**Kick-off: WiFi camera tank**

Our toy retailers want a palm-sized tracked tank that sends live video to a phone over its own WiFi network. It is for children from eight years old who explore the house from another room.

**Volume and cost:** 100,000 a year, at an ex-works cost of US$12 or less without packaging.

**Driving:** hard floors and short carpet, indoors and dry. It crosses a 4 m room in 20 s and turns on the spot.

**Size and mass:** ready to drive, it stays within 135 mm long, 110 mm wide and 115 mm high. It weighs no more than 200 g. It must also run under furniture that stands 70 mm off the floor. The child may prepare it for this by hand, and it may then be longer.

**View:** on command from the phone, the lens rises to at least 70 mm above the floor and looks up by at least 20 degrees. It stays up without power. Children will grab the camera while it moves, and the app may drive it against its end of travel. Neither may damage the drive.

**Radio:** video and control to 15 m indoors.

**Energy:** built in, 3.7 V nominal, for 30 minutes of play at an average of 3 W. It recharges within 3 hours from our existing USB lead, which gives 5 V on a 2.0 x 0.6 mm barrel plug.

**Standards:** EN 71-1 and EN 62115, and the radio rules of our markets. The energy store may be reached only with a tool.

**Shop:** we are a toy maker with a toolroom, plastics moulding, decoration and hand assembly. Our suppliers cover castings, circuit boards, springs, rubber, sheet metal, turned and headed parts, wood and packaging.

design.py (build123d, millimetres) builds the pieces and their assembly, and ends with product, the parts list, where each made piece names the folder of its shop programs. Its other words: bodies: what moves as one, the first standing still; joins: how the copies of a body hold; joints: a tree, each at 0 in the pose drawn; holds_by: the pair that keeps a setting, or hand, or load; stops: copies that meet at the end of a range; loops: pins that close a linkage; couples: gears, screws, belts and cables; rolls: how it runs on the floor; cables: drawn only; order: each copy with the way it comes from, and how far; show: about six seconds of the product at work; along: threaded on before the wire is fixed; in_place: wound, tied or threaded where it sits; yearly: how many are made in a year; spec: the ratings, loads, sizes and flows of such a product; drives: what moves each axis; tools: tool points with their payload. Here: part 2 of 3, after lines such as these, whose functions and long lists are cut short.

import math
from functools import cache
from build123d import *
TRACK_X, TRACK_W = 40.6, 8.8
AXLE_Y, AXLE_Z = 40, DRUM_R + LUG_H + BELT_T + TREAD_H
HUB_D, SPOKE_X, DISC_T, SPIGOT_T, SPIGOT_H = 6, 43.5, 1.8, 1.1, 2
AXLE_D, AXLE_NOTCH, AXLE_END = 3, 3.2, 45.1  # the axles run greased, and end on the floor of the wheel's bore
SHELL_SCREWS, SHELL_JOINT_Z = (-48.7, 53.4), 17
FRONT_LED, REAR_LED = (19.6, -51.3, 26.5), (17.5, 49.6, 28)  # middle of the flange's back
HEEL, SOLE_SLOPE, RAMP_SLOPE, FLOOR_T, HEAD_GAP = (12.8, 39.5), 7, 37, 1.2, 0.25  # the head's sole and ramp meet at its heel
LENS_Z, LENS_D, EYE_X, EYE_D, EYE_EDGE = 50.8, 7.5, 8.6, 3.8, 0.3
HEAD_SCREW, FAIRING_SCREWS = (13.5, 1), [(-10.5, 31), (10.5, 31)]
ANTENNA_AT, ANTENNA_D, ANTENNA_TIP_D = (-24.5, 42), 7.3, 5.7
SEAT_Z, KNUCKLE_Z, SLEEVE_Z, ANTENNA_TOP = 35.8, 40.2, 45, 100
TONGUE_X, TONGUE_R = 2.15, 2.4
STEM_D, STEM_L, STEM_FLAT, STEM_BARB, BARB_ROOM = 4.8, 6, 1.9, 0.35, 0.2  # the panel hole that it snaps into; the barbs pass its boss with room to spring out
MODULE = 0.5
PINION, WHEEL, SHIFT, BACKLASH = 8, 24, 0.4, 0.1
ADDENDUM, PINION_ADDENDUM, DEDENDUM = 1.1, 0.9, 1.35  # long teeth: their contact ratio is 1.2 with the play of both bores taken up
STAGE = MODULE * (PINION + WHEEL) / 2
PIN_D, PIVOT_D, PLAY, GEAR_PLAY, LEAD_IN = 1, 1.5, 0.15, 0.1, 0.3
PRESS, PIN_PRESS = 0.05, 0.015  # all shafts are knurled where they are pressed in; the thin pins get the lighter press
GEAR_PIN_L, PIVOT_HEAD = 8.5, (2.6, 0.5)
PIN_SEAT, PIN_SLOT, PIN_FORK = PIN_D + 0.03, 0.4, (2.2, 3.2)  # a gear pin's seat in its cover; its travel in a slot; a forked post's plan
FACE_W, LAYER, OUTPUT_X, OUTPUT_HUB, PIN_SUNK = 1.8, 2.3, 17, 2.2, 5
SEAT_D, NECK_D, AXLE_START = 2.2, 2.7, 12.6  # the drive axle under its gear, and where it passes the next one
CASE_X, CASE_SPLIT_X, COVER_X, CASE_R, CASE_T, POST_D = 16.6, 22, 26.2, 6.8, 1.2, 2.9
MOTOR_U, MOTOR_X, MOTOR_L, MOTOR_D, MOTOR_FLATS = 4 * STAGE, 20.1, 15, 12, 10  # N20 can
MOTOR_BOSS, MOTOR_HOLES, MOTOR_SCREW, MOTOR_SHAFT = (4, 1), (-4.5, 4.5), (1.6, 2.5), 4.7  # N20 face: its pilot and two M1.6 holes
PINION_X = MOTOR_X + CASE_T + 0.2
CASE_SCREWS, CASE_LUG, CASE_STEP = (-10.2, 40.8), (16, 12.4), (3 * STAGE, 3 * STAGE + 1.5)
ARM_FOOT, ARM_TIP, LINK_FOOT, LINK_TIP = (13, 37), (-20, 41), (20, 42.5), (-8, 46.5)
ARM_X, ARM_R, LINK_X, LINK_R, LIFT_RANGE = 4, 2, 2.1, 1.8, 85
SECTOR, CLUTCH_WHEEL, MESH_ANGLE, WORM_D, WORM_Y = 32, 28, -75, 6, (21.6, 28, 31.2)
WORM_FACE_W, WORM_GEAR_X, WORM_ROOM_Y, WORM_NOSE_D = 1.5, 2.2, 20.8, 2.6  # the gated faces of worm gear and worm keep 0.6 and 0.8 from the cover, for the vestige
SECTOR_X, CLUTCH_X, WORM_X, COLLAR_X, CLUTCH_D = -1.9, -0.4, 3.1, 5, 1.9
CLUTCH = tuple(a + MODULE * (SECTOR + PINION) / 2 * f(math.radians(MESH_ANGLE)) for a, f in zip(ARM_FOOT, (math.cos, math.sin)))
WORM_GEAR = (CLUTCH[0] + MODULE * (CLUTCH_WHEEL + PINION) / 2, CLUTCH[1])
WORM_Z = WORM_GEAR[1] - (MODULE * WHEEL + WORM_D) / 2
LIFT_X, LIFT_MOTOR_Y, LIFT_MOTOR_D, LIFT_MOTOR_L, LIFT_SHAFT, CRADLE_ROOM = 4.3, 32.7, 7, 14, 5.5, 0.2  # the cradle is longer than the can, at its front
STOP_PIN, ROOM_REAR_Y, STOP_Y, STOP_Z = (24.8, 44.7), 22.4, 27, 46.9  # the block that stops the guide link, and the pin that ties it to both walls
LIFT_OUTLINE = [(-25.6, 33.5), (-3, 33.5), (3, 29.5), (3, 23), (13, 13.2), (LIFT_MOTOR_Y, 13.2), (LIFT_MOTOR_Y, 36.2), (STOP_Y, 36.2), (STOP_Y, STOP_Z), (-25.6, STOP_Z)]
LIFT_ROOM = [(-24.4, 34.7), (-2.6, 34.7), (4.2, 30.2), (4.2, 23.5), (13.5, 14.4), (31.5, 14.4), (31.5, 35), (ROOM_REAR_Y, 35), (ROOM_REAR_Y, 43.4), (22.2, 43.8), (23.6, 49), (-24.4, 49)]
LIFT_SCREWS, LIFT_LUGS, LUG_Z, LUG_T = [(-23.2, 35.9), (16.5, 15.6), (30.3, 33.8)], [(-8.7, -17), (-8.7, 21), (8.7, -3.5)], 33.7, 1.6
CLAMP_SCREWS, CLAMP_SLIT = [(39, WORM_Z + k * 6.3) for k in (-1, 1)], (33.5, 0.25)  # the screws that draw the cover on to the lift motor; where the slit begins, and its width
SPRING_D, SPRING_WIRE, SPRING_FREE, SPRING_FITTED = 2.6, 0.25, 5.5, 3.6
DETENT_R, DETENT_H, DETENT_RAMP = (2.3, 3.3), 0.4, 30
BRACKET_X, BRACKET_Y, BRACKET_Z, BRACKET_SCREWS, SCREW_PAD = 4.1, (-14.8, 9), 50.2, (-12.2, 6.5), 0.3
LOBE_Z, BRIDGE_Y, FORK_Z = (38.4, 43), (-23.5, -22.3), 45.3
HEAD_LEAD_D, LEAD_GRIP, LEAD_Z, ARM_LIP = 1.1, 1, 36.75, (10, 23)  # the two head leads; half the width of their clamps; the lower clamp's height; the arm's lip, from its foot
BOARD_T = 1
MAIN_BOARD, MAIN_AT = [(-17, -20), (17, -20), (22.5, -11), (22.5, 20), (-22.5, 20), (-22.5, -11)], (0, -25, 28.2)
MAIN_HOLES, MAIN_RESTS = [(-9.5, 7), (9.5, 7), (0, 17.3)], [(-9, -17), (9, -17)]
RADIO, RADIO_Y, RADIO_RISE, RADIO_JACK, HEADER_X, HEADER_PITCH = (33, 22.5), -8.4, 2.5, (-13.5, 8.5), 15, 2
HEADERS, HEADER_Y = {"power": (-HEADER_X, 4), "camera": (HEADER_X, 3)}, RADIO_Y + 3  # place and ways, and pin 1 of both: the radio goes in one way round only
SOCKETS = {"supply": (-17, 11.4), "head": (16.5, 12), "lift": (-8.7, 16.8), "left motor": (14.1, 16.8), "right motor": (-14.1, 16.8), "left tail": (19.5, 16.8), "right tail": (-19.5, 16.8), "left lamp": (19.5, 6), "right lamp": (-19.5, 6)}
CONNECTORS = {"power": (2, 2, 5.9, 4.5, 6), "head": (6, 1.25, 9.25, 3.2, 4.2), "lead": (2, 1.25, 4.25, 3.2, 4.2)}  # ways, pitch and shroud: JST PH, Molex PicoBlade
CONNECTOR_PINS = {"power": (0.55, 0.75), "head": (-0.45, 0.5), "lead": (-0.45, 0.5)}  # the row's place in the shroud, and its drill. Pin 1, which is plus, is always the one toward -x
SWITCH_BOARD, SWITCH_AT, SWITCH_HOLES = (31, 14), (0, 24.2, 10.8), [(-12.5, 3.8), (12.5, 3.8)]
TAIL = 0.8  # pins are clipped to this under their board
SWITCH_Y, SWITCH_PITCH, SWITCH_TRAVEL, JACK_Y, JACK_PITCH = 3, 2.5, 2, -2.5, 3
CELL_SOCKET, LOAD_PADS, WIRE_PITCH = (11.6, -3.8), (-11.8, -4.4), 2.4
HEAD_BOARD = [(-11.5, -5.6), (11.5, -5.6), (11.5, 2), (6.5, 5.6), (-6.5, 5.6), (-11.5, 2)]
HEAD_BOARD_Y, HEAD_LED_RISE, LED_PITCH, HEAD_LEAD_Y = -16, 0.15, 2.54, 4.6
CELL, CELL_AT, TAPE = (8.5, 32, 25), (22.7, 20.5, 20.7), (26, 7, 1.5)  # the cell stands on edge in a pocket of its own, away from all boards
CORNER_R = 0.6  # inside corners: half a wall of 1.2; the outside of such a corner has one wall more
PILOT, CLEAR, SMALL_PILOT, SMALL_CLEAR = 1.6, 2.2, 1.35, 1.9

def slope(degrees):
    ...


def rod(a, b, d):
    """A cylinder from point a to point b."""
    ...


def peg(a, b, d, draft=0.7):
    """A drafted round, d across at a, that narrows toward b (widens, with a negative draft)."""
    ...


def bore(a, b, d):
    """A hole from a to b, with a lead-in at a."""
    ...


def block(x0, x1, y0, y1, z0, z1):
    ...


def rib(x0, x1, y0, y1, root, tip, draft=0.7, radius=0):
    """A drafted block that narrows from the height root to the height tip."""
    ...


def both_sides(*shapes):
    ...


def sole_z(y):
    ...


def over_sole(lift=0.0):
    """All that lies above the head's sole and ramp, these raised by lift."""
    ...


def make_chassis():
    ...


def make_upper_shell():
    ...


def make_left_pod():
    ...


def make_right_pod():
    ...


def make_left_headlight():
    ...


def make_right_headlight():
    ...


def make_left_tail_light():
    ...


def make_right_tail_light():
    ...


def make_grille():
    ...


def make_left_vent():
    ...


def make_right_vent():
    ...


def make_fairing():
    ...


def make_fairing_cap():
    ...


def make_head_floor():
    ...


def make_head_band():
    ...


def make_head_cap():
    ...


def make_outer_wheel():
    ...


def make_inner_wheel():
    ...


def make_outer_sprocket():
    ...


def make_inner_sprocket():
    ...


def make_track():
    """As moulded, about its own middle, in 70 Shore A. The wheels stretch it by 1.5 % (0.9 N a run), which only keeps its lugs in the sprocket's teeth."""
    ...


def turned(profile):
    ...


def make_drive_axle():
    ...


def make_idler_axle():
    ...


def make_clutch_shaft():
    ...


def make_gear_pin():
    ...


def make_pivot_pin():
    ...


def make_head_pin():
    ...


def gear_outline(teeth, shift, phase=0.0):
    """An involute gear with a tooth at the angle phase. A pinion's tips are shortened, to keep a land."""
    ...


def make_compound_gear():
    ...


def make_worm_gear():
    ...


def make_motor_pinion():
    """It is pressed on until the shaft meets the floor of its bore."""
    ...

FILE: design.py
def make_output_gear():
    with BuildPart() as part:
        extrude(gear_outline(WHEEL, -SHIFT, 180 / WHEEL), FACE_W, dir=(0, 0, 1))
        add(rod((0, 0, 0), (0, 0, -OUTPUT_HUB), 4.6))
        Hole((SEAT_D - PRESS) / 2)
    return part.part


def detents(grow):
    """Six radial ridges on z = 0."""
    (inner, outer), high = DETENT_R, DETENT_H + grow / 2
    foot, run = 0.2 + DETENT_H / slope(DETENT_RAMP), high / slope(DETENT_RAMP)
    with BuildPart() as part:
        with BuildSketch([Plane((0, 0, 0), Vector(0, 1).rotate(Axis.Z, a), Vector(1, 0).rotate(Axis.Z, a)).offset(inner - grow) for a in range(0, 360, 60)]):
            Polygon((-foot, 0), (foot, 0), (foot - run, high), (run - foot, high), align=None)
        extrude(amount=outer - inner + 2 * grow)
    return part.part


def make_clutch_pinion():
    """The pinion that drives the arm, with the clutch disc at z = 0, against the shaft's shoulder."""
    with BuildPart() as part:
        add([rod((0, 0, -1), (0, 0, 0), 7), detents(0)])
        extrude(gear_outline(PINION, SHIFT, 180 + MESH_ANGLE), CLUTCH_X + LIFT_X - PLAY, dir=(0, 0, -1))
        Hole((PIVOT_D - PRESS) / 2)
    return part.part


def make_clutch_gear():
    """Free on its shaft; the spring holds its grooves on the disc's ridges up to 5.5 N mm, which is 22 N mm at the arm."""
    wide = COLLAR_X - SPRING_FITTED - CLUTCH_X
    with BuildPart() as part:
        extrude(gear_outline(CLUTCH_WHEEL, -SHIFT, 180 / CLUTCH_WHEEL), wide, dir=(0, 0, 1))
        add(detents(0.1), mode=Mode.SUBTRACT)
        Hole((CLUTCH_D + GEAR_PLAY) / 2)
    return part.part


def make_clutch_spring():
    with BuildPart() as part:
        with BuildSketch():
            Circle(SPRING_D / 2)
            Circle(SPRING_D / 2 - SPRING_WIRE, mode=Mode.SUBTRACT)
        extrude(amount=SPRING_FITTED)
    return part.part


def make_worm():
    """Single start, right hand; its lead angle of 4.8 degrees holds the head. z = 0 is at the wheel, where a crest points to +x."""
    lead, r = math.pi * MODULE, WORM_D / 2
    start, end, hub, floor = (y - WORM_GEAR[0] for y in (*WORM_Y, LIFT_MOTOR_Y - LIFT_SHAFT))
    root, gap = r - DEDENDUM * MODULE, lead / 4 + 0.05  # the groove is widened for the wheel's straight teeth
    with BuildPart() as groove:
        with BuildSketch(Plane.XZ) as section:
            Polygon(*[(x, lead / 2 + side * (gap + (x - r) * slope(20))) for x, side in ((root, -1), (r + 0.55, -1), (r + 0.55, 1), (root, 1))], align=None)
        sweep(section.sketch, Edge.make_helix(lead, lead, r, (0, 0, lead / 2)), is_frenet=True)
    with BuildPart() as part:
        add(turned([(0, start), (WORM_NOSE_D / 2, start), (r + MODULE, start + 0.2), (r + MODULE, end), (0, end)]))  # the nose is coned, for draft
        for k in range(-4, 3):
            add(groove.part.moved(Pos(0, 0, k * lead)), mode=Mode.SUBTRACT)
        add(rod((0, 0, end), (0, 0, hub), 3.4))
        add([rod((0, 0, start), (0, 0, floor - 1), 2), bore((0, 0, hub), (0, 0, floor), PIN_D - 2 * PIN_PRESS)], mode=Mode.SUBTRACT)
    return part.part


# ================================================================ Drive module: x runs rearward from the axle, z is the distance from the centre plane
GEAR_PLACES = [(k * STAGE, OUTPUT_X + k * LAYER) for k in (1, 2, 3)]  # each compound gear's pin, and the underside of its wheel


def case_outline(grow, z):
    r, front = CASE_R + grow, MOTOR_U + MOTOR_FLATS / 2 + 0.4 + grow
    with BuildSketch(Plane.XY.offset(z)) as sketch:
        Rectangle(front, 2 * r, align=(Align.MIN, Align.CENTER))
        fillet(sketch.vertices().group_by(Axis.X)[-1], 3.5 + grow)
        Circle(r)
    return sketch.sketch


def case_step(u, foot, top, radius):
    """All that lies under the motor's platform, whose step rises at u from the height foot to top."""
    with BuildPart() as part:
        with BuildSketch(Plane.XZ) as side:
            Polygon((u - 3, foot - 1), (60, foot - 1), (60, top), (u + (top - foot) * slope(0.6), top), (u, foot), (u - 3, foot), align=None)
            fillet(side.vertices().filter_by_position(Axis.X, u - 1, u + 1), radius)
        extrude(amount=12, both=True)
    return part.part


def make_drive_case():
    """The motor is piloted in its platform and screwed to it; the can stands free in the air."""
    seat, (boss, _) = MOTOR_X + CASE_T, MOTOR_BOSS
    with BuildPart() as room:
        extrude(case_outline(0, COVER_X), CASE_X - COVER_X, taper=0.6)
        add(case_step(CASE_STEP[0], CASE_X, seat, CORNER_R), mode=Mode.SUBTRACT)
        fillet([e for e in room.edges() if e.bounding_box().max.Z < seat + 0.1 and abs(e.center().Y) + abs(e.center().X - CASE_STEP[0]) > 3], CORNER_R)
    with BuildPart() as part:
        extrude(case_outline(CASE_T + 0.05, CASE_SPLIT_X), CASE_X - CASE_T - CASE_SPLIT_X, taper=0.6)
        fillet(part.faces().sort_by(Axis.Z)[0].edges(), CORNER_R + CASE_T)
        extrude(case_outline(CASE_T + 0.05, CASE_SPLIT_X), COVER_X - CASE_SPLIT_X, taper=0.6)
        add([room.part, case_step(CASE_STEP[1], CASE_X - CASE_T, MOTOR_X, CORNER_R)], mode=Mode.SUBTRACT)
        add([peg((u, 0, CASE_X), (u, 0, z - LAYER - PLAY), POST_D, 0.55) for u, z in GEAR_PLACES] + [peg((0, 0, CASE_X - CASE_T), (0, 0, AXLE_START), 7.6)])
        u, z = GEAR_PLACES[0]
        add(peg((u, 0, CASE_X - CASE_T), (u, 0, z - PIN_SUNK - 1), 3.2))
        with BuildSketch(Plane.XY.offset(CASE_SPLIT_X)):  # ears for the cover's screws
            for u, root in zip(CASE_SCREWS, (-CASE_R - 0.4, MOTOR_U + 6)):
                with Locations((u, 0)):
                    Circle(2)
                with Locations(((u + root) / 2, 0)):
                    Rectangle(abs(u - root), 4)
            with Locations([(u, 0) for u in CASE_SCREWS]):
                Circle(SMALL_CLEAR / 2, mode=Mode.SUBTRACT)
        extrude(amount=-CASE_T)
        u, z = CASE_LUG
        add(rib(u - 2.5, u + 2.5, -1.03, 1.03, CASE_X - CASE_T, z - 2.2, 0.55))
        with BuildSketch(Plane.XZ):
            with Locations((u, z - 2)):
                SlotCenterToCenter(4, CLEAR, rotation=90)
        extrude(amount=2, both=True, mode=Mode.SUBTRACT)
        add([bore((MOTOR_U, 0, MOTOR_X), (MOTOR_U, 0, seat), boss + 0.03)] + [rod((MOTOR_U, v, MOTOR_X), (MOTOR_U, v, seat), SMALL_CLEAR) for v in MOTOR_HOLES], mode=Mode.SUBTRACT)
        add([bore((u, 0, z - LAYER - PLAY), (u, 0, z - PIN_SUNK), PIN_D - PIN_PRESS) for u, z in GEAR_PLACES], mode=Mode.SUBTRACT)
        floor = OUTPUT_X - OUTPUT_HUB - GEAR_PLAY
        add([bore((0, 0, floor), (0, 0, AXLE_START), SEAT_D + GEAR_PLAY), peg((0, 0, floor), (0, 0, OUTPUT_X), 5, -2)], mode=Mode.SUBTRACT)
    return part.part


def make_drive_cover():
    bearing, thrust, (long, wide) = OUTPUT_X + 2 * LAYER, OUTPUT_X + FACE_W + GEAR_PLAY, PIN_FORK
    with BuildPart() as spigot:  # an arc at each end finds the case before the pins find their holes
        extrude(case_outline(-0.05, COVER_X), -SPIGOT_H, taper=0.6)
        chamfer(spigot.faces().sort_by(Axis.Z)[0].edges(), LEAD_IN)
        extrude(case_outline(-0.05 - SPIGOT_T, COVER_X), -SPIGOT_H, mode=Mode.SUBTRACT)
        add(block(-1, MOTOR_U, -9, 9, CASE_X, COVER_X), mode=Mode.SUBTRACT)
    with BuildPart() as part:
        with BuildSketch(Plane.XY.offset(COVER_X)):
            add(case_outline(CASE_T, 0))
            with Locations((sum(CASE_SCREWS) / 2, 0)):
                SlotCenterToCenter(CASE_SCREWS[1] - CASE_SCREWS[0], 3.8)
        extrude(amount=CASE_T)
        add([spigot.part] + [peg((u, 0, COVER_X), (u, 0, CASE_SPLIT_X), 3.7) for u in CASE_SCREWS])
        (first, tip), *forks = [(u, z + FACE_W + GEAR_PLAY / 2) for u, z in GEAR_PLACES]
        add([peg((first, 0, COVER_X), (first, 0, tip), POST_D, 0.55)] + [rib(u - long / 2, u + long / 2, -wide / 2, wide / 2, COVER_X, z, 0.55) for u, z in forks])
        add(peg((0, 0, COVER_X), (0, 0, thrust), 5.8) - rib(0, 9, -9, 9, thrust, bearing))  # the axle's bearing; half of it runs on down to the output gear
        with Locations([(u, 0, COVER_X) for u in CASE_SCREWS]):
            Hole(SMALL_PILOT / 2)
        add(bore((first, 0, tip), (first, 0, COVER_X + CASE_T), PIN_SEAT), mode=Mode.SUBTRACT)
        for u, z in forks:  # only the first pin has a round hole: forks and slots take up the shrinkage along the row, and bear the teeth's force, which acts across it
            with BuildSketch(Plane.YZ.offset(u)):
                half = [(PIN_SEAT / 2 + LEAD_IN, z), (PIN_SEAT / 2, z + LEAD_IN), (PIN_SEAT / 2, COVER_X)]
                Polygon(*half, *[(-v, h) for v, h in half[::-1]], align=None)
            extrude(amount=long / 2, both=True, mode=Mode.SUBTRACT)
            with BuildSketch(Plane.XY.offset(COVER_X)), Locations((u, 0)):
                SlotCenterToCenter(PIN_SLOT, PIN_SEAT)
            extrude(amount=CASE_T, mode=Mode.SUBTRACT)
        add(bore((0, 0, thrust), (0, 0, COVER_X + CASE_T), AXLE_D + GEAR_PLAY), mode=Mode.SUBTRACT)
    return part.part


# ================================================================ Lift
def on_x(place, x0, x1, d):
    """A round along x at a place (y, z)."""
    return rod((x0, *place), (x1, *place), d)


def bar_outline(a, b, r, x):
    """A bar with round ends between two places (y, z), at x."""
    with BuildSketch(Plane.YZ.offset(x)) as sketch:
        SlotCenterPoint((Vector(a) + Vector(b)) / 2, b, 2 * r)
    return sketch.sketch


def on_arm(s, t):
    """The place (y, z) that lies s from the arm's foot toward its tip, and t above its middle."""
    way = (Vector(ARM_TIP) - Vector(ARM_FOOT)).normalized()
    return tuple(Vector(ARM_FOOT) + way * s + Vector(way.Y, -way.X) * t)[:2]


def side_face(points, x, way):
    """A side outline (y, z) at x that faces along way."""
    face = Face(Wire.make_polygon([(x, y, z) for y, z in points]))
    return face if face.normal_at().X * way > 0 else -face


def make_lift_arm():
    with BuildPart() as part:
        extrude(bar_outline(ARM_FOOT, ARM_TIP, ARM_R + 0.05, SECTOR_X), ARM_X - SECTOR_X, taper=0.6)
        extrude(bar_outline(ARM_FOOT, ARM_TIP, ARM_R + 0.05, SECTOR_X), -ARM_X - SECTOR_X)
        with BuildSketch(Plane.YZ.offset(-ARM_X)):  # sector of a 32-tooth wheel
            with Locations(ARM_FOOT):
                step = 360 / SECTOR
                add(gear_outline(SECTOR, -SHIFT, MESH_ANGLE + step / 2))
                Polygon((0, 0), *[Vector(12, 0).rotate(Axis.Z, MESH_ANGLE + k * step) for k in (-1, 4, 9)], align=None, mode=Mode.INTERSECT)
        extrude(amount=ARM_X + SECTOR_X)
        add(both_sides(block(LINK_X, 5, -30, -10.5, 30, 50)), mode=Mode.SUBTRACT)
        a, b = ARM_LIP  # the head leads' groove is open to the left. They slide under its lip: what the head draws as it rises, the foot unwinds
        groove = [(0.5, 3), (0.5, ARM_R + 0.1), (a - 2, -0.8), (b + 2.5, -0.8), (b + 5.5, 0.4), (b + 7.5, 3), (b + 1, 3), (b, 0.6), (a, 0.6), (a - 1, 3)]
        extrude(side_face([on_arm(s, t) for s, t in groove], -HEAD_LEAD_D - PLAY, 1), 2 * ARM_X, taper=-0.55, mode=Mode.SUBTRACT)
        add([bore((-x, *p), (x, *p), PIVOT_D + GEAR_PLAY) for p, x in ((ARM_FOOT, ARM_X), (ARM_TIP, LINK_X))], mode=Mode.SUBTRACT)
    return part.part


def make_guide_link():
    way = (Vector(LINK_TIP) - Vector(LINK_FOOT)).normalized()
    under = lambda s, t: Vector(LINK_FOOT) + way * s + Vector(-way.Y, way.X) * t
    with BuildPart() as part:
        with BuildSketch(Plane.YZ):
            SlotCenterPoint((Vector(LINK_FOOT) + Vector(LINK_TIP)) / 2, LINK_TIP, 2 * LINK_R)
            Polygon(under(0, 0), under(20, 0), under(20, LINK_R), under(6, LINK_R + 1), under(3, LINK_R + 1), under(0, LINK_R), align=None)  # deeper where it bears on its stop
        extrude(amount=LINK_X, both=True, taper=1)
        for side in (1, -1):
            extrude(bar_outline(Vector(LINK_FOOT) + way * 3, Vector(LINK_TIP) - way * 3, 0.7, side * LINK_X), -side * 1.4, mode=Mode.SUBTRACT)
        add([bore((-LINK_X, *p), (LINK_X, *p), PIVOT_D + PLAY) for p in (LINK_FOOT, LINK_TIP)], mode=Mode.SUBTRACT)
    return part.part


def bracket_room(top):
    """The drafted room between the bracket's cheeks, up to the height top."""
    return rib(-LINK_X - 0.3, LINK_X + 0.3, -60, 60, 36, top, 0.55)


def make_head_bracket():
    """The coupler of the four-bar, which the head is screwed to."""
    (front, rear), (low, high), (wide, deep) = BRACKET_Y, LOBE_Z, PIVOT_HEAD
    with BuildPart() as part:
        with BuildSketch(Plane.YZ):
            Polygon((BRIDGE_Y[0], low), (-15, low), (-10.5, sole_z(-10.5) + 0.1), (rear, sole_z(rear) + 0.1), (rear, BRACKET_Z), (front, BRACKET_Z), (front, 45), (-16.8, high), (BRIDGE_Y[0], high), align=None)
        extrude(amount=BRACKET_X, both=True)
        chamfer(part.faces().filter_by(Axis.X).edges(), LEAD_IN + 0.1)  # leads it into the trough, and clears the tunnel's round corners
        add(bracket_room(BRACKET_Z - 1.2), mode=Mode.SUBTRACT)
        add(rib(-3, 3, *BRIDGE_Y, high, low, 0.55))  # ties the cheeks together ahead of the arm
        add([rib(-3, 3, front, BRACKET_SCREWS[0] + 1.7, BRACKET_Z, FORK_Z, 0.55), rib(-3, 3, BRACKET_SCREWS[1] - 1.7, BRACKET_SCREWS[1] + 1.7, BRACKET_Z, 46.6, 0.55)])
        add(both_sides(rib(LEAD_GRIP - 0.05, LINK_X + 0.1, front - HEAD_LEAD_D, front + 0.5, BRACKET_Z, FORK_Z, 0.55)))  # the fork that grips the head leads; the head board closes it
        add([rod((0, y, 44), (0, y, BRACKET_Z), SMALL_PILOT) for y in BRACKET_SCREWS], mode=Mode.SUBTRACT)
        add([hole for p in (ARM_TIP, LINK_TIP) for hole in (on_x(p, -5, 5, PIVOT_D - PIN_PRESS), on_x(p, -5, deep - BRACKET_X, wide + 0.2))], mode=Mode.SUBTRACT)
    return part.part


def barrel(y0, y1, d):
    return rod((WORM_X, y0, WORM_Z), (WORM_X, y1, WORM_Z), d)


def clamp_slit():
    """The gap that the cover keeps from the case along the motor, so that its screws squeeze the can."""
    start, width = CLAMP_SLIT
    return block(WORM_X - 1, WORM_X + width, start, 60, 0, 40)


def lead_clamp(x, grow):
    """The notch in the case's rear wall, from the parting to x, in which a tongue of the cover squeezes the head leads."""
    low, high = (LEAD_Z + k * (HEAD_LEAD_D / 2 + grow) for k in (-1, 1))
    front, rear = ROOM_REAR_Y - 10 * grow - 0.5, STOP_Y + 10 * grow + 0.5
    return extrude(side_face([(front, low), (rear, low), (rear, high), (front, high)], WORM_X, -1), WORM_X - x, taper=0.55, mode=Mode.PRIVATE)


def stop_pocket(side, grow=0.0):
    """Cores out the wall under the stop block."""
    (y0, y1), (z0, z1) = (23.7 - grow, STOP_Y - 1.2 + grow), (LEAD_Z + 1.7 - grow, STOP_PIN[1] - 2.1 + grow)
    return extrude(side_face([(y0, z0), (y1, z0), (y1, z1), (y0, z1)], WORM_X, side), abs(side * (LIFT_X + grow) - WORM_X), taper=0.6, mode=Mode.PRIVATE)


WORM_PIN_X = LIFT_X + CASE_T - GEAR_PIN_L  # the floor of its seat

def lift_half(side):
    """The lift's case (side -1) or its cover (side 1); they meet on the worm's axis"""
    inner, outer, motor_end = side * LIFT_X, side * (LIFT_X + CASE_T), LIFT_MOTOR_Y + LIFT_MOTOR_L
    post = WORM_GEAR_X + (WORM_FACE_W + GEAR_PLAY if side > 0 else -LAYER - 0.5 - PLAY)  # where the worm gear's post ends
    with BuildPart() as room:
        extrude(side_face(LIFT_ROOM, WORM_X, side), abs(inner - WORM_X), taper=0.6)
        if side < 0:  # the case's walls are deep, and stand on its floor with a round
            fillet([e for e in room.edges() if e.bounding_box().size.X > LIFT_X and e.center().Z < CLUTCH[1]], CORNER_R + 0.2)
            fillet(room.faces().sort_by(Axis.X)[0].edges(), CORNER_R)
    with BuildPart() as part:
        extrude(side_face(LIFT_OUTLINE, WORM_X, side), abs(outer - WORM_X), taper=0.6)
        if side < 0:
            fillet([e for e in part.faces().sort_by(Axis.X)[0].edges() if e.center().Z < LUG_Z], CORNER_R + CASE_T)
        add(barrel(WORM_ROOM_Y - CASE_T if side > 0 else LIFT_MOTOR_Y - 0.5, motor_end + 1.1, 9.6) & block(WORM_X, 20 * side, 0, 60, 0, 40))
        extrude(bar_outline(*CLAMP_SCREWS, 2, WORM_X), outer - WORM_X if side > 0 else -5.8, taper=0.6)
        if side > 0:
            add(peg((inner, *CLUTCH), (COLLAR_X + 2.2, *CLUTCH), 5.8))
        for x, y in (lug for lug in LIFT_LUGS if lug[0] * side > 0):  # forked lugs for the screws into the deck
            root = inner - side * CORNER_R
            with BuildSketch(Plane((root, y, LUG_Z + LUG_T / 2), (0, 1, 0), (side, 0, 0))):
                Rectangle(5, LUG_T + 0.08)
            extrude(amount=abs(x - root) + 2, taper=0.55)
            with BuildSketch(Plane((x + side * 2, y, LUG_Z))):
                SlotCenterToCenter(4, CLEAR)
            extrude(amount=2, both=True, mode=Mode.SUBTRACT)
        add(room.part, mode=Mode.SUBTRACT)
        add([peg((inner, *p), (WORM_X, *p), 3.6) for p in LIFT_SCREWS] + [peg((inner, *LINK_FOOT), (side * (LINK_X + PLAY), *LINK_FOOT), 3.45), peg((inner, *ARM_FOOT), (side * (ARM_X + PLAY), *ARM_FOOT), 3.6)])
        add(peg((inner, *WORM_GEAR), (post, *WORM_GEAR), 3))
        if side < 0:  # a web from the link's boss to its stop
            extrude(bar_outline(LINK_FOOT, STOP_PIN, 1.4, inner), LIFT_X - LINK_X - 2 * PLAY, taper=0.6)
        add(stop_pocket(side), mode=Mode.SUBTRACT)
        if side > 0:  # the clamp's tongue, and the shelf that keeps the head leads off the clutch gear
            y0, y1, z1 = ARM_FOOT[0] + ARM_R + 0.4, ROOM_REAR_Y - 0.1, LEAD_Z - HEAD_LEAD_D / 2
            extrude(side_face([(y0, z1 - CASE_T), (y1, z1 - CASE_T), (y1, z1), (y0, z1)], inner, -1), inner - SECTOR_X - 0.4, taper=0.55)
            add([block(WORM_X, inner, y1 - 1, y1 + 1, z1 - CASE_T, z1), lead_clamp(LEAD_GRIP, -0.05)])
        add(over_sole(-HEAD_GAP - 0.15), mode=Mode.SUBTRACT)
        add([barrel(WORM_ROOM_Y, LIFT_MOTOR_Y - 1.2, 7.6), barrel(30, LIFT_MOTOR_Y, 2), barrel(LIFT_MOTOR_Y - CRADLE_ROOM, motor_end, LIFT_MOTOR_D), barrel(motor_end, motor_end + 2, 4.4)], mode=Mode.SUBTRACT)
        if side > 0:
            add([bore((x, *p), (outer, *p), PIVOT_D + GEAR_PLAY) for p, x in ((ARM_FOOT, ARM_X + PLAY), (LINK_FOOT, LINK_X + PLAY), (STOP_PIN, WORM_X))], mode=Mode.SUBTRACT)
            add([bore((post, *WORM_GEAR), (outer, *WORM_GEAR), PIN_SEAT), bore((COLLAR_X + 0.95, *CLUTCH), (9, *CLUTCH), PIVOT_D + GEAR_PLAY)], mode=Mode.SUBTRACT)
            add([on_x(CLUTCH, WORM_X, COLLAR_X + 0.95, 3.5)] + [on_x(p, 0, 9, SMALL_CLEAR) for p in LIFT_SCREWS + CLAMP_SCREWS], mode=Mode.SUBTRACT)
            add(clamp_slit(), mode=Mode.SUBTRACT)
        else:
            add([bore((outer, *p), (WORM_X, *p), PIVOT_D - PIN_PRESS) for p in (ARM_FOOT, LINK_FOOT, STOP_PIN)], mode=Mode.SUBTRACT)
            add([bore((post, *WORM_GEAR), (WORM_PIN_X, *WORM_GEAR), PIN_D - PIN_PRESS), bore((inner, *CLUTCH), (outer, *CLUTCH), PIVOT_D + GEAR_PLAY)], mode=Mode.SUBTRACT)
            add([peg((WORM_X, *p), (-3, *p), SMALL_PILOT + 0.05, 0.55) for p in LIFT_SCREWS], mode=Mode.SUBTRACT)
            add([peg((WORM_X, *p), (-1.4, *p), SMALL_PILOT + 0.05, 0.55) for p in CLAMP_SCREWS] + [lead_clamp(-LEAD_GRIP, 0)], mode=Mode.SUBTRACT)
    return part.part


def make_lift_case():
    return lift_half(-1)


def make_lift_cover():
    return lift_half(1)


# ================================================================ Boards, bare
HEADER_PINS = [(x, HEADER_Y - k * HEADER_PITCH) for x, ways in HEADERS.values() for k in range(ways)]
SWITCH_PINS = [(k * SWITCH_PITCH, SWITCH_Y) for k in (-1, 0, 1)]
JACK_PINS = [(k * JACK_PITCH / 2, JACK_Y) for k in (-1, 1)]
LOAD_PINS = [(LOAD_PADS[0] + k * WIRE_PITCH / 2, LOAD_PADS[1]) for k in (-1, 1)]
HEAD_LED_PINS = [(x + k * LED_PITCH / 2, 0) for x in (-EYE_X, EYE_X) for k in (-1, 1)]


def socket_kind(name):
    return {"supply": "power", "cell": "power", "head": "head"}.get(name, "lead")


def socket_pins(kind, at=(0, 0)):
    ways, pitch = CONNECTORS[kind][:2]
    return [(at[0] + (k - (ways - 1) / 2) * pitch, at[1] + CONNECTOR_PINS[kind][0]) for k in range(ways)]


def corners(size):
    return [(a * size[0] / 2, b * size[1] / 2) for a, b in ((-1, -1), (1, -1), (1, 1), (-1, 1))]


def board(outline, screws, pins):
    with BuildPart() as part:
        with BuildSketch():
            Polygon(*outline, align=None)
            if screws:
                with Locations(screws):
                    Circle(SMALL_CLEAR / 2, mode=Mode.SUBTRACT)
            with Locations(pins):
                Circle(0.4, mode=Mode.SUBTRACT)
        extrude(amount=BOARD_T)
    return part.part


def make_main_board():
    with BuildPart() as part:
        add(board(MAIN_BOARD, MAIN_HOLES, HEADER_PINS))
        for name, at in SOCKETS.items():
            with Locations(socket_pins(socket_kind(name), at)):
                Hole(CONNECTOR_PINS[socket_kind(name)][1] / 2)
    return part.part


def make_switch_board():
    with BuildPart() as part:
        add(board(corners(SWITCH_BOARD), SWITCH_HOLES, SWITCH_PINS + JACK_PINS + LOAD_PINS))
        with Locations(socket_pins("power", CELL_SOCKET)):
            Hole(CONNECTOR_PINS["power"][1] / 2)
    return part.part


def make_head_board():
    return board(HEAD_BOARD, [], HEAD_LED_PINS)


# ================================================================ Bought parts
def make_screw(d, length):
    """Pan-head screw for plastics, with a cross recess."""
    with BuildPart() as part:
        add(turned([(0, -length), (0.1 * d, -length), (d / 2, 0.8 * d - length), (d / 2, 0), (0.95 * d, 0), (0.95 * d, 0.48 * d), (0.65 * d, 0.83 * d), (0, 0.83 * d)]))
        with BuildSketch(Plane.XY.offset(0.83 * d)):
            Rectangle(d, 0.22 * d)
            Rectangle(0.22 * d, d)
        extrude(amount=-0.4 * d, mode=Mode.SUBTRACT)
    return part.part


def make_motor_screw():
    """ISO 7045 pan head."""
    d, length = MOTOR_SCREW
    with BuildPart() as part:
        add(turned([(0, -length), (0.6, -length), (d / 2, 0.2 - length), (d / 2, 0), (d, 0), (d, 0.6), (1, 1.3), (0, 1.3)]))
        with BuildSketch(Plane.XY.offset(1.3)):
            Rectangle(d, 0.35)
            Rectangle(0.35, d)
        extrude(amount=-0.7, mode=Mode.SUBTRACT)
    return part.part


def make_led():
    """T-1 lamp."""
    with BuildPart() as part:
        add(rod((0, 0, 0), (0, 0, 5.16), 3))
        fillet(part.edges().filter_by(GeomType.CIRCLE).sort_by(Axis.Z)[-1], 1.4)
        add([rod((0, 0, 0), (0, 0, 1), 3.8)] + [block(x - 0.23, x + 0.23, -0.25, 0.25, -4, 0) for x in (-LED_PITCH / 2, LED_PITCH / 2)])
    return part.part


def make_drive_motor():
    """N20 can; its front face is z = 0."""
    with BuildPart() as part:
        with BuildSketch():
            Circle(MOTOR_D / 2)
            Rectangle(MOTOR_FLATS, MOTOR_D + 1, mode=Mode.INTERSECT)
        extrude(amount=-MOTOR_L)
        add([rod((0, 0, 0), (0, 0, MOTOR_BOSS[1]), MOTOR_BOSS[0]), rod((0, 0, -MOTOR_L), (0, 0, -MOTOR_L - 1), 5)] + [block(-0.7, 0.7, v - 0.15, v + 0.15, -MOTOR_L - 1.2, -MOTOR_L) for v in (-4, 4)])
        add([rod((0, 0, -MOTOR_L), (0, 0, MOTOR_BOSS[1]), PIN_D + 0.05), rod((0, 0, -MOTOR_L + 2), (0, 0, -2.5), 7.4)] + [rod((0, v, 0), (0, v, -2), MOTOR_SCREW[0]) for v in MOTOR_HOLES], mode=Mode.SUBTRACT)
    return part.part


def make_drive_rotor():
    with BuildPart() as part:
        add([rod((0, 0, -MOTOR_L + 0.1), (0, 0, MOTOR_SHAFT), PIN_D), rod((0, 0, -MOTOR_L + 2.1), (0, 0, -2.6), 7)])
    return part.part


def make_lift_motor():
    """Coreless can; its front face is z = 0."""
    with BuildPart() as part:
        add(rod((0, 0, 0), (0, 0, -LIFT_MOTOR_L), LIFT_MOTOR_D))
        add([rod((0, 0, -LIFT_MOTOR_L + 1), (0, 0, 1), PIN_D + 0.05), rod((0, 0, -LIFT_MOTOR_L + 2.5), (0, 0, -1.5), 5.8)], mode=Mode.SUBTRACT)
    return part.part


def make_lift_rotor():
    with BuildPart() as part:
        add([rod((0, 0, -LIFT_MOTOR_L + 1.1), (0, 0, LIFT_SHAFT), PIN_D), rod((0, 0, -LIFT_MOTOR_L + 2.6), (0, 0, -1.6), 5.4)])
    return part.part


def make_cell():
    """852530 pouch with its protection circuit."""
    with BuildPart() as part:
        Box(*CELL)
        fillet(part.edges().filter_by(Axis.Y), 1.5)
    return part.part


def make_cell_tape():
    """As cut, before it is squeezed."""
    with BuildPart() as part:
        Box(*TAPE, align=(Align.CENTER, Align.CENTER, Align.MIN))
    return part.part


def make_radio():
    """WiFi video module on two 2 mm headers, of four and three ways; z = 0 is the main board's top."""
    (w, h), top = RADIO, RADIO_RISE + 0.8
    with BuildPart() as part:
        add([block(-w / 2, w / 2, -h / 2, h / 2, RADIO_RISE, top), block(-10, 11, -9.5, 7, top, top + 2.4), rod((*RADIO_JACK, top), (*RADIO_JACK, top + 1.3), 2)])
        first = HEADER_Y - RADIO_Y + HEADER_PITCH / 2
        add([block(x - 1, x + 1, first, first - ways * HEADER_PITCH, 0, RADIO_RISE) for x, ways in HEADERS.values()])
        add([rod((x, y - RADIO_Y, 0), (x, y - RADIO_Y, -BOARD_T - TAIL), 0.6) for x, y in HEADER_PINS])
    return part.part


def make_camera():
    """0.3 MP module on z = 0, looking along z."""
    with BuildPart() as part:
        add([block(-4, 4, -4, 4, 0, 2.5), turned([(0, 2.5), (3.4, 2.5), (3.4, 6.8), (3, 7.3), (2.4, 7.3), (1.3, 6.4), (1.3, 5.6), (0, 5.6)])])
    return part.part


def make_camera_lens():
    with BuildPart() as part:
        add(rod((0, 0, 5.6), (0, 0, 6.9), 2.6))
        fillet(part.edges().filter_by(GeomType.CIRCLE).sort_by(Axis.Z)[-1], 0.6)
    return part.part


def make_switch():
    """SS12D00G4 slide switch, hanging under z = 0."""
    with BuildPart() as part:
        add([block(-4.3, 4.3, -1.85, 1.85, -3.5, 0)] + [rod((x, 0, 0), (x, 0, BOARD_T + TAIL), 0.6) for x, _ in SWITCH_PINS])
        add([block(-2 - SWITCH_TRAVEL / 2, 2 + SWITCH_TRAVEL / 2, -1.25, 1.25, -3, -1), block(-1.9, 1.9, -0.8, 0.8, -4, -2)], mode=Mode.SUBTRACT)
    return part.part


def make_switch_slider():
    with BuildPart() as part:
        add([block(-2, 2, -1.2, 1.2, -2.95, -1.05), block(-0.75, 0.75, -0.75, 0.75, -7.5, -2)])
    return part.part


def make_charge_socket():
    """Upright socket for a 2.0 x 0.6 barrel plug, hanging under z = 0."""
    with BuildPart() as part:
        add([block(-2.6, 2.6, -2.5, 2.5, -4.6, 0), rod((0, 0, -4), (0, 0, -6.2), 4)] + [rod((x, 0, 0), (x, 0, BOARD_T + TAIL), 0.6) for x, _ in JACK_PINS])
        add(rod((0, 0, -1), (0, 0, -7), 2.1) - rod((0, 0, 0), (0, 0, -5.2), 0.6), mode=Mode.SUBTRACT)
    return part.part


def make_antenna_base():
    """The whip's fork with its rivet, and its slit stem, which snaps into a hole with a flat. It stands at its height."""
    r, stem, foot = ANTENNA_D / 2, STEM_D / 2 - 0.03, SEAT_Z - STEM_L
    with BuildPart() as part:
        add(rod((0, 0, SEAT_Z), (0, 0, SLEEVE_Z), ANTENNA_D))
        with BuildSketch(Plane.YZ):
            with Locations((0, KNUCKLE_Z)):
                Circle(r - 0.05)
                Rectangle(2 * r + 2, 10, align=(Align.CENTER, Align.MAX))
                Rectangle(r + 1, r - 0.05, align=(Align.MAX, Align.MIN))
        extrude(amount=5, both=True, mode=Mode.INTERSECT)
        add(block(-TONGUE_X - 0.05, TONGUE_X + 0.05, -TONGUE_R - 0.03, 8, KNUCKLE_Z - TONGUE_R - 0.03, 50), mode=Mode.SUBTRACT)
        add(on_x((0, KNUCKLE_Z), -r, r, PIVOT_D))
        barbed = turned([(1.4, SEAT_Z), (stem, SEAT_Z), (stem, foot), (STEM_D / 2 + STEM_BARB, foot), (stem - 0.2, foot - 1.5), (1.4, foot - 1.5)])
        add([barbed & block(0.03 - STEM_FLAT, STEM_FLAT - 0.03, side * 0.6, side * 4, 0, SEAT_Z) for side in (1, -1)])
    return part.part


def make_antenna_sleeve():
    """The whip's moving part, from its tongue to its tip; the dipole lies moulded in it."""
    r, tip = ANTENNA_D / 2, ANTENNA_TIP_D / 2
    with BuildPart() as part:
        with BuildSketch(Plane.YZ):
            with Locations((0, KNUCKLE_Z)):
                Circle(TONGUE_R)
                Rectangle(2 * TONGUE_R, SLEEVE_Z - KNUCKLE_Z, align=(Align.CENTER, Align.MIN))
                Circle(PIVOT_D / 2 + 0.02, mode=Mode.SUBTRACT)
        extrude(amount=TONGUE_X, both=True)
        with BuildSketch(Plane.XZ):
            with BuildLine():
                Polyline((0, SLEEVE_Z - 1.1), (r, SLEEVE_Z - 1.1), (r, 77))
                TangentArc((r, 77), (tip + 0.1, 89.7), tangent=(0, 1))
                Line((tip + 0.1, 89.7), (tip, ANTENNA_TOP - tip))
                RadiusArc((tip, ANTENNA_TOP - tip), (0, ANTENNA_TOP), -tip)
                Line((0, ANTENNA_TOP), (0, SLEEVE_Z - 1.1))
            make_face()
            with Locations((tip + 0.2, 90.4), (tip + 0.2, 91.9), (r + 0.25, SLEEVE_Z)):
                Circle(0.42, mode=Mode.SUBTRACT)
        revolve(axis=Axis.Z)
    return part.part


def make_antenna_plug():
    """Right-angle U.FL plug, on the radio's board at z = 0."""
    with BuildPart() as part:
        add([rod((0, 0, 0.3), (0, 0, 2.2), 2.6), rod((0, 0, 1.5), (-3.2, 0, 1.5), 1.4)])
        add(rod((0, 0, 0), (0, 0, 1.3), 1.98), mode=Mode.SUBTRACT)
    return part.part


def connector_core(kind, grow, z0, z1):
    """The keyed section that plug and shroud share."""
    _, _, w, t, _ = CONNECTORS[kind]
    return [block(-w / 2 + 0.5 - grow, w / 2 - 0.5 + grow, -t / 2 + 0.5 - grow, t / 2 - 0.5 + grow, z0, z1), block(-0.5 - grow, 0.5 + grow, 0, t / 2, z0, z1)]


def make_socket(kind):
    _, _, w, t, h = CONNECTORS[kind]
    with BuildPart() as part:
        add(block(-w / 2, w / 2, -t / 2, t / 2, 0, h))
        add(connector_core(kind, 0, 1, h), mode=Mode.SUBTRACT)
        add([rod((*p, 0), (*p, -BOARD_T - TAIL), CONNECTOR_PINS[kind][1] - 0.15) for p in socket_pins(kind)])
    return part.part


def make_plug(kind):
    _, _, w, t, h = CONNECTORS[kind]
    with BuildPart() as part:
        add([*connector_core(kind, 0.01, 1, h), block(-w / 2, w / 2, -t / 2 + 0.3, t / 2 - 0.3, h, h + 1.2)])
    return part.part


# ================================================================ Places
X, Y, Z = Vector(1, 0, 0), Vector(0, 1, 0), Vector(0, 0, 1)
SIDES = {"left": 1, "right": -1}


def facing(origin, z, x=None):
    return Plane(origin, x_dir=x, z_dir=z).location


def lift_place(place, x):
    return facing((x, *place), X, Y)


FRONT = [facing((0, -AXLE_Y, AXLE_Z), X * side, Y) for side in SIDES.values()]
REAR = [facing((0, AXLE_Y, AXLE_Z), X * side, Y) for side in SIDES.values()]
ANTENNA = Pos(*ANTENNA_AT)
MAIN_TOP = Vector(MAIN_AT) + Z * BOARD_T
SWITCH_TOP = Vector(SWITCH_AT) + Z * BOARD_T
RADIO_JACK_AT = MAIN_TOP + Vector(RADIO_JACK) + (0, RADIO_Y, RADIO_RISE + 0.8)
LEADS = [name for name in SOCKETS if name not in ("supply", "head")]
HEAD_BOARD_AT = facing((0, HEAD_BOARD_Y, LENS_Z), -Y, X)
LIFT_MOTOR_AT = facing((WORM_X, LIFT_MOTOR_Y, WORM_Z), -Y)


def socket_at(name):
    return SWITCH_TOP + Vector(CELL_SOCKET) if name == "cell" else MAIN_TOP + Vector(SOCKETS[name])


if __name__ == "__main__":
    outer_wheel, inner_wheel, track, compound, pinion = make_outer_wheel(), make_inner_wheel(), make_track(), make_compound_gear(), make_motor_pinion()
    drive_case, drive_cover, output, drive_axle, idler_axle = make_drive_case(), make_drive_cover(), make_output_gear(), make_drive_axle(), make_idler_axle()
    motor, rotor, led, lead_socket, lead_plug = make_drive_motor(), make_drive_rotor(), make_led(), make_socket("lead"), make_plug("lead")
    outer_sprocket, inner_sprocket, power_socket, power_plug = make_outer_sprocket(), make_inner_sprocket(), make_socket("power"), make_plug("power")
    gear_pin, pivot_pin, head_pin, motor_screw, tape = make_gear_pin(), make_pivot_pin(), make_head_pin(), make_motor_screw(), make_cell_tape()
    body_screw, mount_screw, case_screw, small_screw = make_screw(2, 8), make_screw(2, 6), make_screw(1.7, 6), make_screw(1.7, 5)
    assembly = Compound(children=[
        Location() * make_chassis(),  # Chassis-1
        Location() * make_upper_shell(),  # Upper shell-1
        Location() * make_left_pod(),  # Left pod-1
        Location() * make_right_pod(),  # Right pod-1
        Location() * make_left_headlight(),  # Left headlight-1
        Location() * make_right_headlight(),  # Right headlight-1
        Location() * make_left_tail_light(),  # Left tail light-1
        Location() * make_right_tail_light(),  # Right tail light-1
        Location() * make_grille(),  # Grille-1
        Location() * make_left_vent(),  # Left vent-1
        Location() * make_right_vent(),  # Right vent-1
        Location() * make_fairing(),  # Fairing-1
        Location() * make_fairing_cap(),  # Fairing cap-1
        Location() * make_head_floor(),  # Head floor-1
        Location() * make_head_band(),  # Head band-1
        Location() * make_head_cap(),  # Head cap-1
        Location() * make_head_bracket(),  # Head bracket-1
        *[place * outer_sprocket for place in FRONT],  # Outer sprocket
        *[place * inner_sprocket for place in FRONT],  # Inner sprocket
        *[place * outer_wheel for place in REAR],  # Outer wheel
        *[place * inner_wheel for place in REAR],  # Inner wheel
        *[facing((side * TRACK_X, 0, AXLE_Z), X, Y) * track for side in SIDES.values()],  # Track
        *[place * drive_axle for place in FRONT],  # Drive axle
        *[place * idler_axle for place in REAR],  # Idler axle
        *[place * drive_case for place in FRONT],  # Drive case
        *[place * drive_cover for place in FRONT],  # Drive cover
        *[place * Pos(0, 0, OUTPUT_X) * output for place in FRONT],  # Output gear
        *[place * Pos(u, 0, z) * compound for place in FRONT for u, z in GEAR_PLACES],  # Compound gear
        *[place * Pos(u, 0, z - PIN_SUNK) * gear_pin for place in FRONT for u, z in GEAR_PLACES],  # Gear pin
        *[place * Pos(MOTOR_U, 0, MOTOR_X) * motor for place in FRONT],  # Drive motor
        *[place * Pos(MOTOR_U, 0, MOTOR_X) * rotor for place in FRONT],  # Drive rotor
        *[place * Pos(MOTOR_U, v, MOTOR_X + CASE_T) * motor_screw for place in FRONT for v in MOTOR_HOLES],  # Motor screw
        *[place * Pos(MOTOR_U, 0, PINION_X) * pinion for place in FRONT],  # Motor pinion
        Location() * make_lift_case(),  # Lift case-1
        Location() * make_lift_cover(),  # Lift cover-1
        Location() * make_lift_arm(),  # Lift arm-1
        Location() * make_guide_link(),  # Guide link-1
        *[lift_place(p, -LIFT_X - CASE_T) * pivot_pin for p in (ARM_FOOT, LINK_FOOT, STOP_PIN)],  # Pivot pin
        *[lift_place(p, PIVOT_HEAD[1] - BRACKET_X) * head_pin for p in (ARM_TIP, LINK_TIP)],  # Head pin
        lift_place(CLUTCH, 0) * make_clutch_shaft(),  # Clutch shaft-1
        lift_place(CLUTCH, CLUTCH_X) * make_clutch_pinion(),  # Clutch pinion-1
        lift_place(CLUTCH, CLUTCH_X) * make_clutch_gear(),  # Clutch gear-1
        lift_place(CLUTCH, COLLAR_X - SPRING_FITTED) * make_clutch_spring(),  # Clutch spring-1
        lift_place(WORM_GEAR, WORM_PIN_X) * gear_pin,  # Gear pin-7
        lift_place(WORM_GEAR, WORM_GEAR_X) * make_worm_gear(),  # Worm gear-1
        facing((WORM_X, WORM_GEAR[0], WORM_Z), Y, Z) * make_worm(),  # Worm-1
        LIFT_MOTOR_AT * make_lift_motor(),  # Lift motor-1
        LIFT_MOTOR_AT * make_lift_rotor(),  # Lift rotor-1
        ANTENNA * make_antenna_base(),  # Antenna base-1
        ANTENNA * make_antenna_sleeve(),  # Antenna sleeve-1
        Pos(RADIO_JACK_AT) * make_antenna_plug(),  # Antenna plug-1
        Pos(MAIN_AT) * make_main_board(),  # Main board-1
        Pos(MAIN_TOP + Y * RADIO_Y) * make_radio(),  # Radio module-1
        *[Pos(socket_at(name)) * power_socket for name in ("supply", "cell")],  # Power socket
        *[Pos(socket_at(name)) * power_plug for name in ("supply", "cell")],  # Power plug
        Pos(socket_at("head")) * make_socket("head"),  # Head socket-1
        Pos(socket_at("head")) * make_plug("head"),  # Head plug-1
        *[Pos(socket_at(name)) * lead_socket for name in LEADS],  # Lead socket
        *[Pos(socket_at(name)) * lead_plug for name in LEADS],  # Lead plug
        Pos(SWITCH_AT) * make_switch_board(),  # Switch board-1
        Pos(Vector(SWITCH_AT) + Y * SWITCH_Y) * make_switch(),  # Switch-1
        Pos(Vector(SWITCH_AT) + (SWITCH_TRAVEL / 2, SWITCH_Y, 0)) * make_switch_slider(),  # Switch slider-1
        Pos(Vector(SWITCH_AT) + Y * JACK_Y) * make_charge_socket(),  # Charge socket-1
        Pos(CELL_AT) * make_cell(),  # Cell-1
        *[facing(Vector(CELL_AT) + at, way, Y) * tape for at, way in (((0, 0, -CELL[2] / 2), -Z), ((0, 0, CELL[2] / 2), Z), ((CELL[0] / 2, 0, -5.5), X))],  # Cell tape
        HEAD_BOARD_AT * make_head_board(),  # Head board-1
        HEAD_BOARD_AT * Pos(0, 0, BOARD_T) * make_camera(),  # Camera-1
        HEAD_BOARD_AT * Pos(0, 0, BOARD_T) * make_camera_lens(),  # Camera lens-1
        *[HEAD_BOARD_AT * Pos(side * EYE_X, 0, BOARD_T + HEAD_LED_RISE) * led for side in SIDES.values()],  # Head LED
        *[facing((side * x, y, z), Y * y, X) * led for x, y, z in (FRONT_LED, REAR_LED) for side in SIDES.values()],  # Body LED
        *[facing((0, y, SHELL_JOINT_Z - 1.4), -Z) * body_screw for y in SHELL_SCREWS],  # Body screw
        *[facing((x, y, 35.2), -Z) * body_screw for x, y in FAIRING_SCREWS],  # Body screw
        *[Pos(side * CASE_LUG[1], CASE_LUG[0] - AXLE_Y, AXLE_Z + 1) * body_screw for side in SIDES.values()],  # Body screw
        *[facing((x, y, LUG_Z), -Z) * mount_screw for x, y in LIFT_LUGS],  # Mount screw
        *[place * facing((u, 0, CASE_SPLIT_X - CASE_T), -Z) * case_screw for place in FRONT for u in CASE_SCREWS],  # Case screw
        *[lift_place(p, LIFT_X + CASE_T) * case_screw for p in LIFT_SCREWS + CLAMP_SCREWS],  # Case screw
        *[facing((side * HEAD_SCREW[0], HEAD_SCREW[1], 43.8), -Z) * case_screw for side in SIDES.values()],  # Case screw
        *[Pos(0, y, BRACKET_Z + FLOOR_T + SCREW_PAD) * small_screw for y in BRACKET_SCREWS],  # Small screw
        *[Pos(MAIN_TOP + Vector(p)) * small_screw for p in MAIN_HOLES],  # Small screw
        *[Pos(SWITCH_TOP + Vector(p)) * small_screw for p in SWITCH_HOLES],  # Small screw
    ])


# ================================================================ The product
WHITE, BLACK, GREY, NATURAL, POM = "#f4f4f6 plastic", "#141416 plastic", "#5e5a5a plastic", "#e9e4d4 plastic", "acetal (POM)"
MADE = {
    ("ABS", WHITE): ["Chassis", "Upper shell", "Head cap", "Fairing cap"],
    ("ABS", BLACK): ["Left pod", "Right pod", "Fairing", "Head floor", "Head band", "Head bracket", "Outer sprocket", "Inner sprocket", "Outer wheel", "Inner wheel", "Lift case", "Lift cover"],
    ("ABS", GREY): ["Grille", "Left vent", "Right vent", "Drive case", "Drive cover"],
    ("PC", "#6b3a10 plastic"): ["Left headlight", "Right headlight"],
    ("PC", "#6e1414 plastic"): ["Left tail light", "Right tail light"],
    (POM, NATURAL): ["Motor pinion", "Compound gear", "Output gear", "Worm", "Worm gear", "Clutch gear", "Clutch pinion"],
    (POM, BLACK): ["Lift arm", "Guide link"],
    ("rubber NR", "black rubber"): ["Track"],
    ("cold-heading steel C10C", "nickel"): ["Drive axle", "Idler axle", "Clutch shaft", "Gear pin", "Pivot pin", "Head pin"],
    ("spring steel", "steel"): ["Clutch spring"],
    ("FR4", "green plastic"): ["Main board", "Switch board"],
    ("FR4", BLACK): ["Head board"],
}
DRIVE_MOTOR, LIFT_MOTOR = "N20 brushed DC motor 3.7 V 12000 rpm, 0.6 A stall, with 100 nF and knurled 1 mm shaft", "0714 coreless DC motor 3.7 V 9000 rpm, 0.2 A stall, with knurled 1 mm shaft"
CAMERA, SWITCH = "0.3 MP CMOS camera module 3.3 V 0.15 W", "SS12D00G4 slide switch 50 V 0.5 A"
WHIP = "2.4 GHz swivel whip antenna, snap-in, with friction knuckle and 1.13 coaxial lead"


def unit(name, finish, material, grams):
    return {"bought": name, "finish": finish, "material": material, "grams": grams}


def copies(name, *numbers):
    return [f"{name}-{n}" for n in numbers]


def put(names, way=None, travel=20):
    step = {"put": [n if n[0] == "@" or n[-1].isdigit() else n + "-1" for n in ([names] if isinstance(names, str) else names)]}
    return {**step, "from": list(way), "travel": travel} if way else step


def hinge(name, moves, at, axis=X, on="hull", **more):
    return {"name": name, "type": "hinge", "on": on, "moves": moves, "at": list(at), "axis": list(axis), **more}


def headings(points, first, last):
    return [first, *[((b - a).normalized() + (c - b).normalized()).normalized() for a, b, c in zip(points, points[1:], points[2:])], last]


def cable(d, finish, points, first, last):
    """A lead through points, which lie on the hull unless they name a body; it leaves and arrives along first and last."""
    on, points = zip(*[(p[0], Vector(p[1])) if isinstance(p, tuple) and isinstance(p[0], str) else ("hull", Vector(p)) for p in points])
    return {"d": d, "finish": finish, "through": [[body, [round(v, 2) for v in p], [round(v, 2) for v in way]] for body, p, way in zip(on, points, headings(points, first, last))]}


def pair(d, points, first, last, pitches, ends=(X, X)):
    """The points of two wires side by side. At the start and at the end they lie pitches apart, along ends; between, they twist evenly."""
    points = [Vector(p) for p in points]
    ways, across = headings(points, first, last), [ends[0]]
    for way in ways[1:]:
        across.append((across[-1] - way * across[-1].dot(way)).normalized())
    twist = across[-1].get_signed_angle(ends[1], last) / (len(points) - 1)
    gaps = [pitches[0], *[d + 0.05] * (len(points) - 2), pitches[1]]
    return [[p + a.rotate(Axis((0, 0, 0), way), n * twist) * (k * gap / 2) for n, (p, a, way, gap) in enumerate(zip(points, across, ways, gaps))] for k in (-1, 1)]


def twin(d, points, first, last, pitches, ends=(X, X)):
    """A red and a black wire. The red one is plus, and lies toward -x at plugs and pads."""
    return [cable(d, colour, wire, first, last) for wire, colour in zip(pair(d, points, first, last, pitches, ends), ("red plastic", "black plastic"))]


def geared(millinewton_metres, ratio, efficiency):
    return round(millinewton_metres / 1000 * ratio * efficiency, 3)


def plug_top(name):
    return socket_at(name) + Z * (CONNECTORS[socket_kind(name)][4] + 1.2)


def head_leads():
    """Two three-core leads from the head plug to the top of the head board. Between their clamps in case and bracket they keep one length: the 1.5 more that half the lift takes lies in two side bows."""
    fork = (BRACKET_Y[0] + HEAD_BOARD_Y) / 2
    loops = pair(HEAD_LEAD_D, [plug_top("head"), *HEAD_LOOP, (0, STOP_Y, LEAD_Z)], Z, -Y, (3.75, HEAD_LEAD_D))
    groove = [(2.3, 3.5, 2), (0.1, ARM_LIP[0], -0.1), (2.2, sum(ARM_LIP) / 2, -0.2), (0.7, ARM_LIP[1], -0.1), (0.1, ARM_LIP[1] + 3.5, 0.8)]
    run = [("hull", (0, ROOM_REAR_Y, LEAD_Z + 0.05)), ("hull", (0.3, LINK_FOOT[0], LEAD_Z + 0.5)), ("hull", (2.2, ARM_FOOT[0] + 2.5, ARM_FOOT[1] + 2.5)), *[("arm", (x, *on_arm(s, t))) for x, s, t in groove],
           *[("head", (0, fork, z)) for z in (FORK_Z, FORK_Z + 2, LENS_Z + HEAD_LEAD_Y)]]
    return [cable(HEAD_LEAD_D, finish, [*loop, *[(body, Vector(p) + X * (k * HEAD_LEAD_D / 2)) for body, p in run]], Z, Z) for loop, k, finish in zip(loops, (-1, 1), ("black plastic", "grey plastic"))]

# Each lead from the upper shell hangs in a loop, so that it is plugged in with the shell held 40 above the chassis
HEAD_LOOP = [(16.5, -9.4, 38.6), (14.8, -3.5, 37.6), (11, 1, 31), (8.6, 4, 21), (8.4, 10, 17.4), (8.4, 16, 22.5), (9, 25, 26.5), (8.8, 31, 27.3), (6, 36, 29.3), (2, 37, 33.4), (0.3, 34, 36.7)]
LAMP_LOOP = [(20.8, -17, 37.2), (23.4, -12, 37.5), (24.4, -6, 35.5), (24.4, -4.5, 31.5), (24.4, -9, 28.6), (24.4, -24, 28.4), (23.5, -38, 28)]
TAIL_LOOP = [(19.4, -5, 37.8), (18, 3, 36.5), (16, 14, 33), (15.6, 23, 27), (15.6, 25.5, 18), (15.6, 29.5, 14.6), (15.6, 33.5, 18), (15.6, 35, 24), (16.6, 39.5, 27.6)]
LIFT_LOOP = [(-8.7, -5, 37.5), (-8.7, -1, 34), (-8.7, 5, 22), (-8.6, 16, 18), (-8.4, 30, 24), (-6.5, 40, 28), (-1, 46, 27), (2.8, 49.2, 22.5)]
ANTENNA_LOOP = [(-21.5, -24.6, 34), (-25.5, -20, 33), (-26.5, -12, 31), (-26.5, -2, 28.8), (-25, 8, 23), (-24.5, 17, 13), (-24.5, 27, 13), (-24.5, 33, 20.3), (-24.5, 39.5, 23.4)]
TRAIN = ("third gear", "second gear", "first gear")
bodies, joints, couples, joins, groups, wires = {"hull": []}, [], [], [], [], []
